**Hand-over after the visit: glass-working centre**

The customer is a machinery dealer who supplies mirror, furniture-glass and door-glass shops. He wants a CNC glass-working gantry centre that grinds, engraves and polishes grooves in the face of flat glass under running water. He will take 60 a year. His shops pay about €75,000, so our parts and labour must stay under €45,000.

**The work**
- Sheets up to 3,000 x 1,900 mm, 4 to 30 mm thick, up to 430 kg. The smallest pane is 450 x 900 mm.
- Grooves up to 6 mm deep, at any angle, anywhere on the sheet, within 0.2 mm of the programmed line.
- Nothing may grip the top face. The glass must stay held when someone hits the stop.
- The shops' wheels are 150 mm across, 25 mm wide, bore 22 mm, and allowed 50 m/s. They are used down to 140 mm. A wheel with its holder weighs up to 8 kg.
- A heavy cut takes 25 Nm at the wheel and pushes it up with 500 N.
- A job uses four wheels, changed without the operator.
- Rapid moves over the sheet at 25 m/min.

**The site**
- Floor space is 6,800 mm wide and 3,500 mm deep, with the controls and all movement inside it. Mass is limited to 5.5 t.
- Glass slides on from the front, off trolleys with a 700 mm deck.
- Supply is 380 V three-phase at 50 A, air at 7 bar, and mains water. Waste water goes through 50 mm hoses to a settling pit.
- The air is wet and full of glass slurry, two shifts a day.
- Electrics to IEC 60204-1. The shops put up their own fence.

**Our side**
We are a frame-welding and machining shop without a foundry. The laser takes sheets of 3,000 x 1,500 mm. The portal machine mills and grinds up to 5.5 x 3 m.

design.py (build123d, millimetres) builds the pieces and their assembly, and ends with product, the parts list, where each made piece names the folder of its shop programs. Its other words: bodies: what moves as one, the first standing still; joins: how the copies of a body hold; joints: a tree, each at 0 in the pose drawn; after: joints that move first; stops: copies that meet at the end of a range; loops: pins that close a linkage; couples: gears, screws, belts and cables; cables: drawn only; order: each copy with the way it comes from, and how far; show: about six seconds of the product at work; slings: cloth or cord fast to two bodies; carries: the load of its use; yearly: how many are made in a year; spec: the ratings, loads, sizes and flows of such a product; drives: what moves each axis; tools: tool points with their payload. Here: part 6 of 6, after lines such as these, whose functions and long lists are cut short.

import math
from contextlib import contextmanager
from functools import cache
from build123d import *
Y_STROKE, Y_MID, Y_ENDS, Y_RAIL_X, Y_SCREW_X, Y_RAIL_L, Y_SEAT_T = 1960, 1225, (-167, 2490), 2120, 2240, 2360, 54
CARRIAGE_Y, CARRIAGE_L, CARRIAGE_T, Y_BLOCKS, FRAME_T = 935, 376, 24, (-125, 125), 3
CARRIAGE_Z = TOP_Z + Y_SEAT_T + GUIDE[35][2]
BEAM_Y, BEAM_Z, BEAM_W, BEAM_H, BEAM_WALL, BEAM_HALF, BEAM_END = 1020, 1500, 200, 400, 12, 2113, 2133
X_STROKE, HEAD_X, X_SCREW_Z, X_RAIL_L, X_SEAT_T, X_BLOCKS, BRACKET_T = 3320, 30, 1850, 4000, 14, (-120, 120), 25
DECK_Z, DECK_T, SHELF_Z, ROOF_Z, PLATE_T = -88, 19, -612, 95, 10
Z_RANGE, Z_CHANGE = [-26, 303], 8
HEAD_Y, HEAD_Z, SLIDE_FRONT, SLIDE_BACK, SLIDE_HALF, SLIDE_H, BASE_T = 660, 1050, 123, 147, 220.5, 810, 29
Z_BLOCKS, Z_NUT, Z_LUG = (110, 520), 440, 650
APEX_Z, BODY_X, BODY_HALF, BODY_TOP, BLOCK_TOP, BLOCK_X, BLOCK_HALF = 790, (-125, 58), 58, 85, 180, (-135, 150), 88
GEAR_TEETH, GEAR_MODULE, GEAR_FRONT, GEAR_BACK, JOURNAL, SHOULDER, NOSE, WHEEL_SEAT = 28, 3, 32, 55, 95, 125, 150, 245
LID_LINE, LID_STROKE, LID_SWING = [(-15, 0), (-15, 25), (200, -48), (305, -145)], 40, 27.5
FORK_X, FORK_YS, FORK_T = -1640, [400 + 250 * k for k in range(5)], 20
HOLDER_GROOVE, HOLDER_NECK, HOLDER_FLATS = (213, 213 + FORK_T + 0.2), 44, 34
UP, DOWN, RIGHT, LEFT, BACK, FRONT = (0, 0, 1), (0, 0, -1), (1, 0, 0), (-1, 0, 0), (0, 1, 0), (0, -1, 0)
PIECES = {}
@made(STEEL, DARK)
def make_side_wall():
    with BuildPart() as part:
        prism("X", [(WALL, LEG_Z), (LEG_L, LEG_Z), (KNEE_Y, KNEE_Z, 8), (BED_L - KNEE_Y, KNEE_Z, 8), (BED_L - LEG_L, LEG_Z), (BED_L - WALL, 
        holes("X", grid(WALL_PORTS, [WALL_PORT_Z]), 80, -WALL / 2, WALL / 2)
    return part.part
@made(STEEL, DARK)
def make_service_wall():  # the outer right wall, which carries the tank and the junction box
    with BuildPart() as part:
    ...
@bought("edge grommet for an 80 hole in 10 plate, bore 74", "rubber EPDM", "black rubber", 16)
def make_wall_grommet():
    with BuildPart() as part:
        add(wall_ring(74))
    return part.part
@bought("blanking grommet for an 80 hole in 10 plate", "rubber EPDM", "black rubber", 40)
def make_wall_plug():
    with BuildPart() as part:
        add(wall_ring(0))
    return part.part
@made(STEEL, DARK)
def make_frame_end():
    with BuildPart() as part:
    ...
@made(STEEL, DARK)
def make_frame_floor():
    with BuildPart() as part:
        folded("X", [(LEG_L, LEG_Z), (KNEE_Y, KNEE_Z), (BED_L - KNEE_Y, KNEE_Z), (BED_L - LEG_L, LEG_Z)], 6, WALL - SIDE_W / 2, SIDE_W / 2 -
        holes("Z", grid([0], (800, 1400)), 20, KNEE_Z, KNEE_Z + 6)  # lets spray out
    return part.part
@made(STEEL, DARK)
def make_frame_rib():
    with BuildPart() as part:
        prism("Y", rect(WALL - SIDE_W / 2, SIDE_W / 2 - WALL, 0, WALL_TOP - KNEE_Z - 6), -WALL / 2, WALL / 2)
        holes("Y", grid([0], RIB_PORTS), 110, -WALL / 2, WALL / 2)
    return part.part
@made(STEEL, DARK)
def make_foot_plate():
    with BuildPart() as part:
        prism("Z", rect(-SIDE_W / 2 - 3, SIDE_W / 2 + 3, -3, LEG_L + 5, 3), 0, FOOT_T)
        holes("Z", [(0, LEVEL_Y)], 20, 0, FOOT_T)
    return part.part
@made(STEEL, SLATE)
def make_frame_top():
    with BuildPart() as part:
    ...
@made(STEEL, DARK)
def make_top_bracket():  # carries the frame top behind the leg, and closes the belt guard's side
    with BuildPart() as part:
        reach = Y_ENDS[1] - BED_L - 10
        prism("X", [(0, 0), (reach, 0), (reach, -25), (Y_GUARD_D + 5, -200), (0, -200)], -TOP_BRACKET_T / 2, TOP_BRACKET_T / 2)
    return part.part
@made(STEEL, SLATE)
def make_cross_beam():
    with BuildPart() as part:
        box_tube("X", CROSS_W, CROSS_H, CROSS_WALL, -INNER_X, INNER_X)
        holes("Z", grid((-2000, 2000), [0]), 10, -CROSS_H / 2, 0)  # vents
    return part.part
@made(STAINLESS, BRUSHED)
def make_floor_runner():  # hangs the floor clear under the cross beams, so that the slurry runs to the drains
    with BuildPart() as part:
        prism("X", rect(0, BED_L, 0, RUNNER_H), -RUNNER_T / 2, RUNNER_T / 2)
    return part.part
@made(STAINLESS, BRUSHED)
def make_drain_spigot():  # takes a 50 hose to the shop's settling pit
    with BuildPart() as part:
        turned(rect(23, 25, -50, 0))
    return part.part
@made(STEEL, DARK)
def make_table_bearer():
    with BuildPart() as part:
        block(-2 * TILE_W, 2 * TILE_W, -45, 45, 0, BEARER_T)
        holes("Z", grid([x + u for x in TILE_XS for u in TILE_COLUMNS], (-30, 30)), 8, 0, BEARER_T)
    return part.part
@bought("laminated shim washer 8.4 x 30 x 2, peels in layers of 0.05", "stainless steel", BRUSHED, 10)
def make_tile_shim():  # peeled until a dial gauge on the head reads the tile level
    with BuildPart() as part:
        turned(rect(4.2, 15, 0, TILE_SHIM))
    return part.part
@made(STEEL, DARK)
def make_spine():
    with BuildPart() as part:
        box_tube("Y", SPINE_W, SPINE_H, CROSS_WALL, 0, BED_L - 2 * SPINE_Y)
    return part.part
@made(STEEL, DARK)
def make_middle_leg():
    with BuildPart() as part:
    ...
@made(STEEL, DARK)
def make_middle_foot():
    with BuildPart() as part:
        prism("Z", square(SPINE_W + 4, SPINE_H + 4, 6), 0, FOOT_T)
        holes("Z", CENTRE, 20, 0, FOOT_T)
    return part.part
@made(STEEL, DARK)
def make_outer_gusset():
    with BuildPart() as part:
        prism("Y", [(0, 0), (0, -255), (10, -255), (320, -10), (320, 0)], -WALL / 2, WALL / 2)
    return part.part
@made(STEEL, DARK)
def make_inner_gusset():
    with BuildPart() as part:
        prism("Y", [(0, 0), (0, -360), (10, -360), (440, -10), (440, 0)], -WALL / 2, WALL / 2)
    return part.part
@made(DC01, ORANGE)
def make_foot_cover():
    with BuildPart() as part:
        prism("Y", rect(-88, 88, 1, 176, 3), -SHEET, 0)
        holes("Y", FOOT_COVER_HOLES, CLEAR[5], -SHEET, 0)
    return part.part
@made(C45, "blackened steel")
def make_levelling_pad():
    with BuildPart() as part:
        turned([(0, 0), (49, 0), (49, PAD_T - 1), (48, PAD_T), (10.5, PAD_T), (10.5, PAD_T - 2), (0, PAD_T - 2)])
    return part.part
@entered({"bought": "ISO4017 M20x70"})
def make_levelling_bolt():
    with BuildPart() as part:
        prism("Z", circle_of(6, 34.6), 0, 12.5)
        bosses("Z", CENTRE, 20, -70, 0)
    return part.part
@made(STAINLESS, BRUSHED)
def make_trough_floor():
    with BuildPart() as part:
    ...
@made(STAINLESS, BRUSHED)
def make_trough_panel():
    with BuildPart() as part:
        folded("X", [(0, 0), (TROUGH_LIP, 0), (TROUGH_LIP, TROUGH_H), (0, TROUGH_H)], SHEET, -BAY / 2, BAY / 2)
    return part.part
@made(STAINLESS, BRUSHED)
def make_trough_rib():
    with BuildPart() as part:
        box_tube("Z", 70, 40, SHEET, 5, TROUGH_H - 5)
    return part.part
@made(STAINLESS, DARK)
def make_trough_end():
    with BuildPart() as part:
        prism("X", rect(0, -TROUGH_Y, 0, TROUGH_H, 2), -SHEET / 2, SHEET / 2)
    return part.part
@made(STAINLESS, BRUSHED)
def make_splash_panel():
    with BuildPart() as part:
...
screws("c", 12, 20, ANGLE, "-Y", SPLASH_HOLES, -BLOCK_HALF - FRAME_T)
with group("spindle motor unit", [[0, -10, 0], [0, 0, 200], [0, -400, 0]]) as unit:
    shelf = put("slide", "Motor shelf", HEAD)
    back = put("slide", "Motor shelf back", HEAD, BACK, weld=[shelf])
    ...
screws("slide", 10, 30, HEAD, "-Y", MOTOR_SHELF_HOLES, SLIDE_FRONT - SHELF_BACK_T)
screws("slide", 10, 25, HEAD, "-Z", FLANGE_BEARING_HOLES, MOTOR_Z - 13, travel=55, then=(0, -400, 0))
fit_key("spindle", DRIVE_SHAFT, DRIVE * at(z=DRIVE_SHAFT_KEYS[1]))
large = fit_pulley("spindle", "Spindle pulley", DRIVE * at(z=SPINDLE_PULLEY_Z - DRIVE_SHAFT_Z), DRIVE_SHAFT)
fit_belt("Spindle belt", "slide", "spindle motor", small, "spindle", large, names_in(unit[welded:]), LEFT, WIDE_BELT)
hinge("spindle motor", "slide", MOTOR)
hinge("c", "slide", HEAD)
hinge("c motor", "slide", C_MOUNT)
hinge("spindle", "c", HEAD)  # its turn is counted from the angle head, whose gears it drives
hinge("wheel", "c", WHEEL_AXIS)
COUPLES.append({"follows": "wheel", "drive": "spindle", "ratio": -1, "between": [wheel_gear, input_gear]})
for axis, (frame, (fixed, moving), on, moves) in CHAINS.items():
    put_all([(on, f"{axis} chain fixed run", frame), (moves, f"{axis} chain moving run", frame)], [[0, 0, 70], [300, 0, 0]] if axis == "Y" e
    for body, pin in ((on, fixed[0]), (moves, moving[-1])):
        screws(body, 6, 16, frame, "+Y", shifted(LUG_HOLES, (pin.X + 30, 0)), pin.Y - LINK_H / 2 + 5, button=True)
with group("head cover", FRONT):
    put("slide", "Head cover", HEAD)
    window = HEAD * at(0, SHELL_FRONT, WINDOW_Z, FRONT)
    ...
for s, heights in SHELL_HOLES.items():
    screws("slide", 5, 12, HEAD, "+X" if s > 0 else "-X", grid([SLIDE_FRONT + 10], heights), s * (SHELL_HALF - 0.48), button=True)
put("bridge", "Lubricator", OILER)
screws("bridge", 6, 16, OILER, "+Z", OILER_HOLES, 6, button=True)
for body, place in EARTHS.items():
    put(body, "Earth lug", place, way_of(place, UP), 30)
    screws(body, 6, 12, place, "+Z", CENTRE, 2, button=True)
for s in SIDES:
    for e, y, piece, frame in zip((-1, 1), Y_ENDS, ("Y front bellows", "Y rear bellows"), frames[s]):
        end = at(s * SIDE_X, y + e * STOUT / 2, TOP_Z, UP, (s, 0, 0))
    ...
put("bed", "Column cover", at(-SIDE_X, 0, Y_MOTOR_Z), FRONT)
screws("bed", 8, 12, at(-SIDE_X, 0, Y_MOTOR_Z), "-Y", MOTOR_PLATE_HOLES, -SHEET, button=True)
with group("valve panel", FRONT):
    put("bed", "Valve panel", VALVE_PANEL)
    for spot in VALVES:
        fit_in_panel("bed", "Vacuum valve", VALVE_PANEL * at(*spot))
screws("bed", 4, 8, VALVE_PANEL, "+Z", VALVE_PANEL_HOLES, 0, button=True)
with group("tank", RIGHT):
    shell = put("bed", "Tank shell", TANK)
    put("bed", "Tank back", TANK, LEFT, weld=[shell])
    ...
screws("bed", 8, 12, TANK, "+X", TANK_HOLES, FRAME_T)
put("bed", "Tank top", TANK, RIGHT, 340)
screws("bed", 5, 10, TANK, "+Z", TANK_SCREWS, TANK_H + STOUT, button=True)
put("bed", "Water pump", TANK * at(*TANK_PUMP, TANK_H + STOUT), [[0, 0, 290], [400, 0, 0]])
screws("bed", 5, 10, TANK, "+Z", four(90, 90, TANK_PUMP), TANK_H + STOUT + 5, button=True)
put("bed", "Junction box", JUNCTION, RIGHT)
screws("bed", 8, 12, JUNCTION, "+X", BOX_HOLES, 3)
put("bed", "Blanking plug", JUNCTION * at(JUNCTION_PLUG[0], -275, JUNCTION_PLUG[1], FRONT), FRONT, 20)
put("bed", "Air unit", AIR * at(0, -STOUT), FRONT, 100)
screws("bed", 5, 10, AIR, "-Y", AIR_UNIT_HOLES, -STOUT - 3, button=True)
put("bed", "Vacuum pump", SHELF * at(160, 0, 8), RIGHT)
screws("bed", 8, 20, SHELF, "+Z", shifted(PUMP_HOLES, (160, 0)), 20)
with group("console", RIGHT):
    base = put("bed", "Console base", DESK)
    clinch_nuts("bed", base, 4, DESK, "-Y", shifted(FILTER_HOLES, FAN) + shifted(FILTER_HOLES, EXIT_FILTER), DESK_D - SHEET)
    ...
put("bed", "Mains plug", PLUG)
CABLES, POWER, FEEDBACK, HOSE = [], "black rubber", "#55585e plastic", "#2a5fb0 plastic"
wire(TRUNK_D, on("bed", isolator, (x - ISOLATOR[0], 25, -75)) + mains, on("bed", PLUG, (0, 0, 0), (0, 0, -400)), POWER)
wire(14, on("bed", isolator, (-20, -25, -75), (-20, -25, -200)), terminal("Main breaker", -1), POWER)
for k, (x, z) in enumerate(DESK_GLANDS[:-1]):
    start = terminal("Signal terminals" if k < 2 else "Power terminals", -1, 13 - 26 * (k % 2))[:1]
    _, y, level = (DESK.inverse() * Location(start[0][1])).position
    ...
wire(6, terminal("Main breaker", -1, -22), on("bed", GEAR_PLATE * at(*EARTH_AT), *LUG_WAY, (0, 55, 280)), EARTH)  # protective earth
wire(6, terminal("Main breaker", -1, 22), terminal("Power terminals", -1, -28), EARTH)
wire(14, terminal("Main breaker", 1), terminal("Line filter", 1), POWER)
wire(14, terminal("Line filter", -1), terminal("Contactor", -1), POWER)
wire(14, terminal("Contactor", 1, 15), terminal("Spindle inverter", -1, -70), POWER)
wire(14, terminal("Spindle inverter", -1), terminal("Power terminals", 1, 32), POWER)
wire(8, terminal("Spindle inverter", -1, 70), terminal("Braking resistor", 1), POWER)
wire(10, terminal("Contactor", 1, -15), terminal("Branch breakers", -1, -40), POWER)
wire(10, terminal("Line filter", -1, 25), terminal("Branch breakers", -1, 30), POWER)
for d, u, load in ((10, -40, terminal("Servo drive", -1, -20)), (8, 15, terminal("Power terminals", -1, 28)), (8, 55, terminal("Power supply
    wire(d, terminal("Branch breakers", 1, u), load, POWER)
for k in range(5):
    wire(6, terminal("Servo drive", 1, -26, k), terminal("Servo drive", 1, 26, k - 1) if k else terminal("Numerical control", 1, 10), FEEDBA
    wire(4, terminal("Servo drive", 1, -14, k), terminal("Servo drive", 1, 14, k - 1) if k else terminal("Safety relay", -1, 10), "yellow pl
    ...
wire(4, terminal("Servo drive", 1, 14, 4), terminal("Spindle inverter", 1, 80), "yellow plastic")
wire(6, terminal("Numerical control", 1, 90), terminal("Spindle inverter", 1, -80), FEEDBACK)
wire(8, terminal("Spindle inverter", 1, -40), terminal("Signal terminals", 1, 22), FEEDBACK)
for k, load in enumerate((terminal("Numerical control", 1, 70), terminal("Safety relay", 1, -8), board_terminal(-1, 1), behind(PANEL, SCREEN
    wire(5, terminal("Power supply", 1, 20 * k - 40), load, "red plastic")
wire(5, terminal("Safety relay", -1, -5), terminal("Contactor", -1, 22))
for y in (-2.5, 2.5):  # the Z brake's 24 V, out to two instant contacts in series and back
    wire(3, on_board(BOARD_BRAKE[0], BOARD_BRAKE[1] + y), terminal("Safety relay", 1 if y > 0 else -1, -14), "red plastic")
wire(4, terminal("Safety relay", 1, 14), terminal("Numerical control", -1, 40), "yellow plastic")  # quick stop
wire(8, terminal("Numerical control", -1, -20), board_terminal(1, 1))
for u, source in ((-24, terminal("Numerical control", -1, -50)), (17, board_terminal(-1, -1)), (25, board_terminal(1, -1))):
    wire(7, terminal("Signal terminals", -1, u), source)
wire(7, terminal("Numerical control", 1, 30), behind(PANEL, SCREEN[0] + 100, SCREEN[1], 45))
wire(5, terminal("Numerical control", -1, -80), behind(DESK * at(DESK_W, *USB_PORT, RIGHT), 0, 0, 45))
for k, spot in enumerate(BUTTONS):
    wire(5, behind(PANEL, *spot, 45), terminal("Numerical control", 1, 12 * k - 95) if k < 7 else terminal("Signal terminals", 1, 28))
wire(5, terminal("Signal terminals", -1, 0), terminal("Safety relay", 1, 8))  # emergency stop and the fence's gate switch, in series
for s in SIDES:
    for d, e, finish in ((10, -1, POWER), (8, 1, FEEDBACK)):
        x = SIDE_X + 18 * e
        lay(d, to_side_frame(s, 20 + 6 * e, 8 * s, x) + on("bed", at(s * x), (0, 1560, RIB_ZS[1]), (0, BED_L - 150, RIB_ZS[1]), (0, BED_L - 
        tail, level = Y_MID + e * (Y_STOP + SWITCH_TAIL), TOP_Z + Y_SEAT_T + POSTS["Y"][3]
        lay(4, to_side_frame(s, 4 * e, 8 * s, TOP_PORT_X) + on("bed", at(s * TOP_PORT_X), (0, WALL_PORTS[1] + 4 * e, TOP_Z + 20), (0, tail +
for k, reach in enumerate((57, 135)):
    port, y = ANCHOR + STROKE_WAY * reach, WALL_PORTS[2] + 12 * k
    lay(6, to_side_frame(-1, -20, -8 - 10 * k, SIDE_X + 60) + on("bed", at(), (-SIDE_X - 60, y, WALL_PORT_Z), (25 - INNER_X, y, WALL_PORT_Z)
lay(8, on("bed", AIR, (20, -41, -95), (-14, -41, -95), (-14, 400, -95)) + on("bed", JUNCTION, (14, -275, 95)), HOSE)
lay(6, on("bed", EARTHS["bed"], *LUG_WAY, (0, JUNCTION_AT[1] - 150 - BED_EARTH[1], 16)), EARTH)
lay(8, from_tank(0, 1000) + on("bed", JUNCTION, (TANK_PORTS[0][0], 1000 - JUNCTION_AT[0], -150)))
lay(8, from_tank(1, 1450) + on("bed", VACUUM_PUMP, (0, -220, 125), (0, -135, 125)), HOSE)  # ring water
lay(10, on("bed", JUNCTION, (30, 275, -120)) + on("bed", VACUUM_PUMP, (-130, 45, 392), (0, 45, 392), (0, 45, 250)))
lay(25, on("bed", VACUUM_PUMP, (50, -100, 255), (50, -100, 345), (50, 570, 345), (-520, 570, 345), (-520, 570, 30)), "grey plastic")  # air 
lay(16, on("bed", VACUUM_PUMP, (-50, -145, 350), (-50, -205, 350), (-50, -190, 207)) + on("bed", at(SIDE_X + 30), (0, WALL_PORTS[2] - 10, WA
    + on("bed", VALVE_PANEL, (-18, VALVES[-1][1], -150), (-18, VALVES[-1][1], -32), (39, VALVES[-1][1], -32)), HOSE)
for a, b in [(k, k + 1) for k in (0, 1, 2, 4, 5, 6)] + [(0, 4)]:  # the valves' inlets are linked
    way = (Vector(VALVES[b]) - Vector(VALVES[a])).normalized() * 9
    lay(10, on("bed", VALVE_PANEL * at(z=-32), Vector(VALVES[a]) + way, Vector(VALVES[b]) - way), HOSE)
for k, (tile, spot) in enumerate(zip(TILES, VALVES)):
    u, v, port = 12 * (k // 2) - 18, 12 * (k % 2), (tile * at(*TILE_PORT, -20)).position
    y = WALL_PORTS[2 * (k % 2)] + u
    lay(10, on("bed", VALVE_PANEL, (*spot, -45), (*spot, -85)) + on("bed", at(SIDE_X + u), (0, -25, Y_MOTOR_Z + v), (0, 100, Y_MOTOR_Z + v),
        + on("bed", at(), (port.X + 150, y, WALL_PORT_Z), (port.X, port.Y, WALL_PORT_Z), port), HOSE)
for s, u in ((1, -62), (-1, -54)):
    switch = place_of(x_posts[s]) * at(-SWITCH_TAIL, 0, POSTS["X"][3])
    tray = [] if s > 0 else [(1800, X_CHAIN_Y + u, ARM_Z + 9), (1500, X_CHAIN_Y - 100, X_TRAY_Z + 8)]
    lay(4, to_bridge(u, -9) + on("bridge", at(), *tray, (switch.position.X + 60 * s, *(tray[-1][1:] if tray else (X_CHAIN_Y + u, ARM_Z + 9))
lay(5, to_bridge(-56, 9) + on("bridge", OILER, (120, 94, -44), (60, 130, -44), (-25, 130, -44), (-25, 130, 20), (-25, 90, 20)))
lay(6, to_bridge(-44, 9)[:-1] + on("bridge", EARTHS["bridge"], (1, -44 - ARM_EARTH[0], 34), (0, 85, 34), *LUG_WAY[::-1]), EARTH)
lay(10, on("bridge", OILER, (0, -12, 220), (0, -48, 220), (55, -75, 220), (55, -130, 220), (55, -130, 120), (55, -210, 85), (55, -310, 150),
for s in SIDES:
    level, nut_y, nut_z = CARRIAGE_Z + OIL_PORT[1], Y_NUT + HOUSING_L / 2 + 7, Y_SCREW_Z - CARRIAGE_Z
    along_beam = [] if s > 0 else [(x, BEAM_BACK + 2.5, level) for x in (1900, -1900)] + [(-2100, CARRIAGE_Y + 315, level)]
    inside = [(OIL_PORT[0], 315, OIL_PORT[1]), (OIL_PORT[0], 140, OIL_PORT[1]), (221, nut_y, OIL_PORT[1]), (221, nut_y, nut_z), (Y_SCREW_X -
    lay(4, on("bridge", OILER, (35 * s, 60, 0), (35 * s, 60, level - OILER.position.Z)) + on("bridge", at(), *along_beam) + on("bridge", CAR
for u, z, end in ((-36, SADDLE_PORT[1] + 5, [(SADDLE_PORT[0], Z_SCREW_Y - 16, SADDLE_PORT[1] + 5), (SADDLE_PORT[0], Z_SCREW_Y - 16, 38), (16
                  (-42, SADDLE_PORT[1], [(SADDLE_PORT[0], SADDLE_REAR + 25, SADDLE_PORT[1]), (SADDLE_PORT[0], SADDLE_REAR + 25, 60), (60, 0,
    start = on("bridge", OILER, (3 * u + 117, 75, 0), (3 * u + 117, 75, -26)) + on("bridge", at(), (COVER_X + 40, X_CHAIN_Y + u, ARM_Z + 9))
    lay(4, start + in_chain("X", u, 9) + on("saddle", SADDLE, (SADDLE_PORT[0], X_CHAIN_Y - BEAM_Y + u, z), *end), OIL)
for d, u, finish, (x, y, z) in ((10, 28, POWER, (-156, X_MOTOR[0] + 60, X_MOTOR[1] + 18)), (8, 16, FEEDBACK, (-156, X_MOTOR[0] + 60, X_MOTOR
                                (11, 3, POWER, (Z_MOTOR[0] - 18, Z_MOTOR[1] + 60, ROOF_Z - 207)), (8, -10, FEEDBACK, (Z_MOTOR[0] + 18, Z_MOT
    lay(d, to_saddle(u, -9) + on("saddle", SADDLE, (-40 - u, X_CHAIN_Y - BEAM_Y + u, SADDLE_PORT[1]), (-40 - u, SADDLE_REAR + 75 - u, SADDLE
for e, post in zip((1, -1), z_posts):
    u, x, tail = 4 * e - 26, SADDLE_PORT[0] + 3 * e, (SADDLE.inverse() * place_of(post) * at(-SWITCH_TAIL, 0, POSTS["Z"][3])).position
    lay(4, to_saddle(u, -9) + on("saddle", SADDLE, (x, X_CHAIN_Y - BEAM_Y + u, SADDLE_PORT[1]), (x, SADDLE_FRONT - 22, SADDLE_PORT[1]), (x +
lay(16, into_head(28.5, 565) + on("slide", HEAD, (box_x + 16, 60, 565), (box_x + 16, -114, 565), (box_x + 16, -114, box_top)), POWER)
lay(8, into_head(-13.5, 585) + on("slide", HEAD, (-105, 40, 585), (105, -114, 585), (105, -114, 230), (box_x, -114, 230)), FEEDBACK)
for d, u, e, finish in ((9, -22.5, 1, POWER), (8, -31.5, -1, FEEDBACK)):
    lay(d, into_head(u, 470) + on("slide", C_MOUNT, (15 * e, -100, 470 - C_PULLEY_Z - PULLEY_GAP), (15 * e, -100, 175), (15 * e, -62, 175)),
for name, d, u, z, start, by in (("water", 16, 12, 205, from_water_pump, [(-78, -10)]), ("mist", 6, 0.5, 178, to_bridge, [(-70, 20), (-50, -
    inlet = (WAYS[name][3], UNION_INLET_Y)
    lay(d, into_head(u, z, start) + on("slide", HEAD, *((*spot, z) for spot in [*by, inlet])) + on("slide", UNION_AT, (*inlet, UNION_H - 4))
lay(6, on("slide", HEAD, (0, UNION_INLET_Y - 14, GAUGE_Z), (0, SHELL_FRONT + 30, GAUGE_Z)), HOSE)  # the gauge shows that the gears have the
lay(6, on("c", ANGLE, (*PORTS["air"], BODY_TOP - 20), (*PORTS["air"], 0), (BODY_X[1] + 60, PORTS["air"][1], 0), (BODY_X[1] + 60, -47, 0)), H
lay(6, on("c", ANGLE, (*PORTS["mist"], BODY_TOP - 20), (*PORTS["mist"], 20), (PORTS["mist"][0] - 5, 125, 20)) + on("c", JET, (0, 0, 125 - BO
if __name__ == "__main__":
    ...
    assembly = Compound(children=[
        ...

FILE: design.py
        *[place * make_hinge_pin() for place in PLACES["Hinge pin"]],  # Hinge pin
        *[place * make_castor() for place in PLACES["Castor"]],  # Castor
        *[place * make_monitor_glass() for place in PLACES["Monitor glass"]],  # Monitor glass
        *[place * make_monitor() for place in PLACES["Monitor"]],  # Monitor
        *[place * make_power_lamp() for place in PLACES["Power lamp"]],  # Power lamp
        *[place * make_start_button() for place in PLACES["Start button"]],  # Start button
        *[place * make_stop_button() for place in PLACES["Stop button"]],  # Stop button
        *[place * make_key_switch() for place in PLACES["Key switch"]],  # Key switch
        *[place * make_emergency_stop() for place in PLACES["Emergency stop"]],  # Emergency stop
        *[place * make_usb_socket() for place in PLACES["Usb socket"]],  # Usb socket
        *[place * make_servo_drive() for place in PLACES["Servo drive"]],  # Servo drive
        *[place * make_spindle_inverter() for place in PLACES["Spindle inverter"]],  # Spindle inverter
        *[place * make_numerical_control() for place in PLACES["Numerical control"]],  # Numerical control
        *[place * make_power_supply() for place in PLACES["Power supply"]],  # Power supply
        *[place * make_main_breaker() for place in PLACES["Main breaker"]],  # Main breaker
        *[place * make_line_filter() for place in PLACES["Line filter"]],  # Line filter
        *[place * make_contactor() for place in PLACES["Contactor"]],  # Contactor
        *[place * make_safety_relay() for place in PLACES["Safety relay"]],  # Safety relay
        *[place * make_braking_resistor() for place in PLACES["Braking resistor"]],  # Braking resistor
        *[place * make_branch_breakers() for place in PLACES["Branch breakers"]],  # Branch breakers
        *[place * make_power_terminals() for place in PLACES["Power terminals"]],  # Power terminals
        *[place * make_signal_terminals() for place in PLACES["Signal terminals"]],  # Signal terminals
        *[place * make_standoff() for place in PLACES["Standoff"]],  # Standoff
        *[place * make_interface_board() for place in PLACES["Interface board"]],  # Interface board
        *[place * cap_screw(3, 6) for place in PLACES["Cap screw M3x6"]],  # Cap screw M3x6
        *[place * make_fan() for place in PLACES["Fan"]],  # Fan
        *[place * make_exit_filter() for place in PLACES["Exit filter"]],  # Exit filter
        *[place * make_isolator_switch() for place in PLACES["Isolator switch"]],  # Isolator switch
        *[place * make_isolator_handle() for place in PLACES["Isolator handle"]],  # Isolator handle
        *[place * make_conduit_gland() for place in PLACES["Conduit gland"]],  # Conduit gland
        *[place * make_gland_nut() for place in PLACES["Gland nut"]],  # Gland nut
        *[place * make_cable_gland() for place in PLACES["Cable gland"]],  # Cable gland
        *[place * make_front_door() for place in PLACES["Front door"]],  # Front door
        *[place * make_hinge_socket() for place in PLACES["Hinge socket"]],  # Hinge socket
        *[place * make_front_door_gasket() for place in PLACES["Front door gasket"]],  # Front door gasket
        *[place * make_door_lock() for place in PLACES["Door lock"]],  # Door lock
        *[place * make_lock_tongue() for place in PLACES["Lock tongue"]],  # Lock tongue
        *[place * make_side_door() for place in PLACES["Side door"]],  # Side door
        *[place * make_side_door_gasket() for place in PLACES["Side door gasket"]],  # Side door gasket
        *[place * make_mains_plug() for place in PLACES["Mains plug"]],  # Mains plug
    ])

product = {
    "name": "CNC glass working gantry centre 3019",
    "yearly": 60,

    "pieces": PIECES,
    "bodies": BODIES,
    "joins": JOINS,  # welds are MAG on plate and tube, TIG on sheet
    "joints": [
        {"name": "y", "type": "slide", "on": "bed", "moves": "bridge", "at": [Y_RAIL_X, CARRIAGE_Y, CARRIAGE_Z], "axis": BACK, "range": Y_RANGE},
        # x needs the head raised only where it passes over the rack
        {"name": "x", "type": "slide", "on": "bridge", "moves": "saddle", "at": [HEAD_X, BEAM_Y, X_SCREW_Z + DECK_Z], "axis": RIGHT, "range": X_RANGE, "after": {"z": Z_RANGE[1]}},
        {"name": "z", "type": "slide", "on": "saddle", "moves": "slide", "at": [HEAD_X, HEAD_Y + SLIDE_BACK, HEAD_Z + Z_NUT], "axis": UP, "range": Z_RANGE},
        *JOINTS,
        {"name": "lid", "type": "hinge", "on": "bed", "moves": "lid", "at": list(RACK.position), "axis": FRONT, "range": [0, LID_SWING]},
        {"name": "lid cylinder", "type": "hinge", "on": "bed", "moves": "lid cylinder", "at": list(ANCHOR), "axis": FRONT},
        {"name": "lid rod", "type": "slide", "on": "lid cylinder", "moves": "lid rod", "at": list(ANCHOR), "axis": list(STROKE_WAY), "range": [-LID_STROKE, 0]},
    ],
    "loops": [{"between": ["lid rod", "lid"], "at": list(EYE), "axis": FRONT}],
    "stops": STOPS,
    "couples": COUPLES,
    "slings": SLINGS,
    "drives": [  # force = motor torque x belt ratio x 2 pi / lead x 0.85
        {"joint": "y", "by": y_motors[1], "rated": 7400, "peak": 22000, "speed": 417},  # half of it comes from the left motor, which runs in step
        {"joint": "x", "by": x_motor, "rated": 2800, "peak": 8400, "speed": 417},
        {"joint": "z", "by": z_motor, "rated": 3700, "peak": 11000, "speed": 167, "brake": True},
        {"joint": "c", "by": c_motor, "rated": 150, "peak": 300, "speed": 240},  # 2.4 Nm x 25 x 3 x 0.85; a cut of 25 Nm asks 111
        {"joint": "spindle", "by": spindle, "rated": 27.9, "peak": 39, "speed": 32210, "with": "c"},  # the motor's top speed, 6000 rpm, gives 5370 rpm and 42 m/s at the wheel's rim
        {"joint": "lid", "by": lid_cylinder, "rated": 35, "peak": 39, "speed": 40},  # at 6 and 7 bar; the cylinder's ends are the lid's stops
    ],
    "tools": [{"on": "Wheel holder-1", "at": [HEAD_X - WHEEL_SEAT - 12, HEAD_Y, APEX_Z], "payload_kg": 8}],
    # 380 V, 3 phases, 50 A: plug, isolator, main breaker, line filter, contactor; then the spindle inverter (32 A) and, behind a 20 A breaker, five servo drives (5.4 A, 17 A peak each).
    # Ahead of the contactor, so that the vacuum keeps the glass at a stop: a 10 A breaker for both pumps, and a 4 A breaker for the power supply.
    # 24 V, 14.6 A: from the power supply to the control, monitor, safety relay, interface board and fan.
    # The emergency stop and the fence's gate switch, in series on the signal terminals, each open both channels of the safety relay (stop category 1).
    # The gate switch's cable enters the junction box in place of its blanking plug. The relay's instant contacts cut the Z brake's 24 V, whatever the control does,
    # and call the drives' quick stop; 1.5 s later, with the brake closed and the wheel at rest, its delayed contacts drop the contactor and the safe torque off.
    # Four conduits of bore 29 join the console's terminals to the junction box: switches and valves; encoders; servo motors; spindle, pumps and earth.
    # From there each load has its cable:
    #   right Y, left Y, X, Z and C motors: drives 1 to 5, 4 x 1.5 mm2; their encoders: the same drives, 3 screened pairs;
    #   Z brake: interface board, a pair in the Z motor's cable; spindle: inverter, 4 x 6 mm2; its encoder and thermistor: inverter, 6 screened pairs;
    #   eight limit switches: the control's inputs, 3 x 0.34 mm2; lubricator and solenoid valves: interface board; both pumps: starters in the junction box.
    # Console, bed and bridge each have an earth wire on a screw of its own; saddle and head are earthed through their motors' cables.
    "cables": CABLES,
    "order": ORDER[0],
    "show": [
        {"move": {"z": -8, "spindle": -720, "front door lock": 90, "side door lock": 90}, "seconds": 0.4},
        {"move": {"y": 600, "spindle": -2160}, "seconds": 1.2, "steady": True},
        {"move": {"z": 200, "c": 90, "spindle": -2880}, "seconds": 0.8},
        {"move": {"z": -8, "spindle": -3600}, "seconds": 0.6},
        {"move": {"x": 1100, "spindle": -5040}, "seconds": 1.5, "steady": True},
        {"move": {"z": 115, "c": 0, "lid": LID_SWING}, "seconds": 1},
        {"move": {"x": FORK_X + (FORK_T + sum(HOLDER_GROOVE)) / 2 - HEAD_X, "y": FORK_YS[0] - HEAD_Y}, "seconds": 1.5},
        {"move": {"z": Z_CHANGE}, "seconds": 0.5},
        {"move": {"z": 115}, "seconds": 0.5},
        {"move": {"x": 0, "y": 0}, "seconds": 1},
        {"move": {"z": 0, "lid": 0}, "seconds": 0.5},
    ],
    "carries": [{"on": [f"Table tile-{k + 1}" for k in range(len(TILES))], "newtons": 4300}],
    "spec": {"grams": 4600000, "volts": 380, "watts": 22000,
             "loads": [{"on": "Diamond wheel-1", "newtons": 500, "way": UP, "at": [HEAD_X - WHEEL_SEAT - 12.5, HEAD_Y, APEX_Z - 75]}]},
}
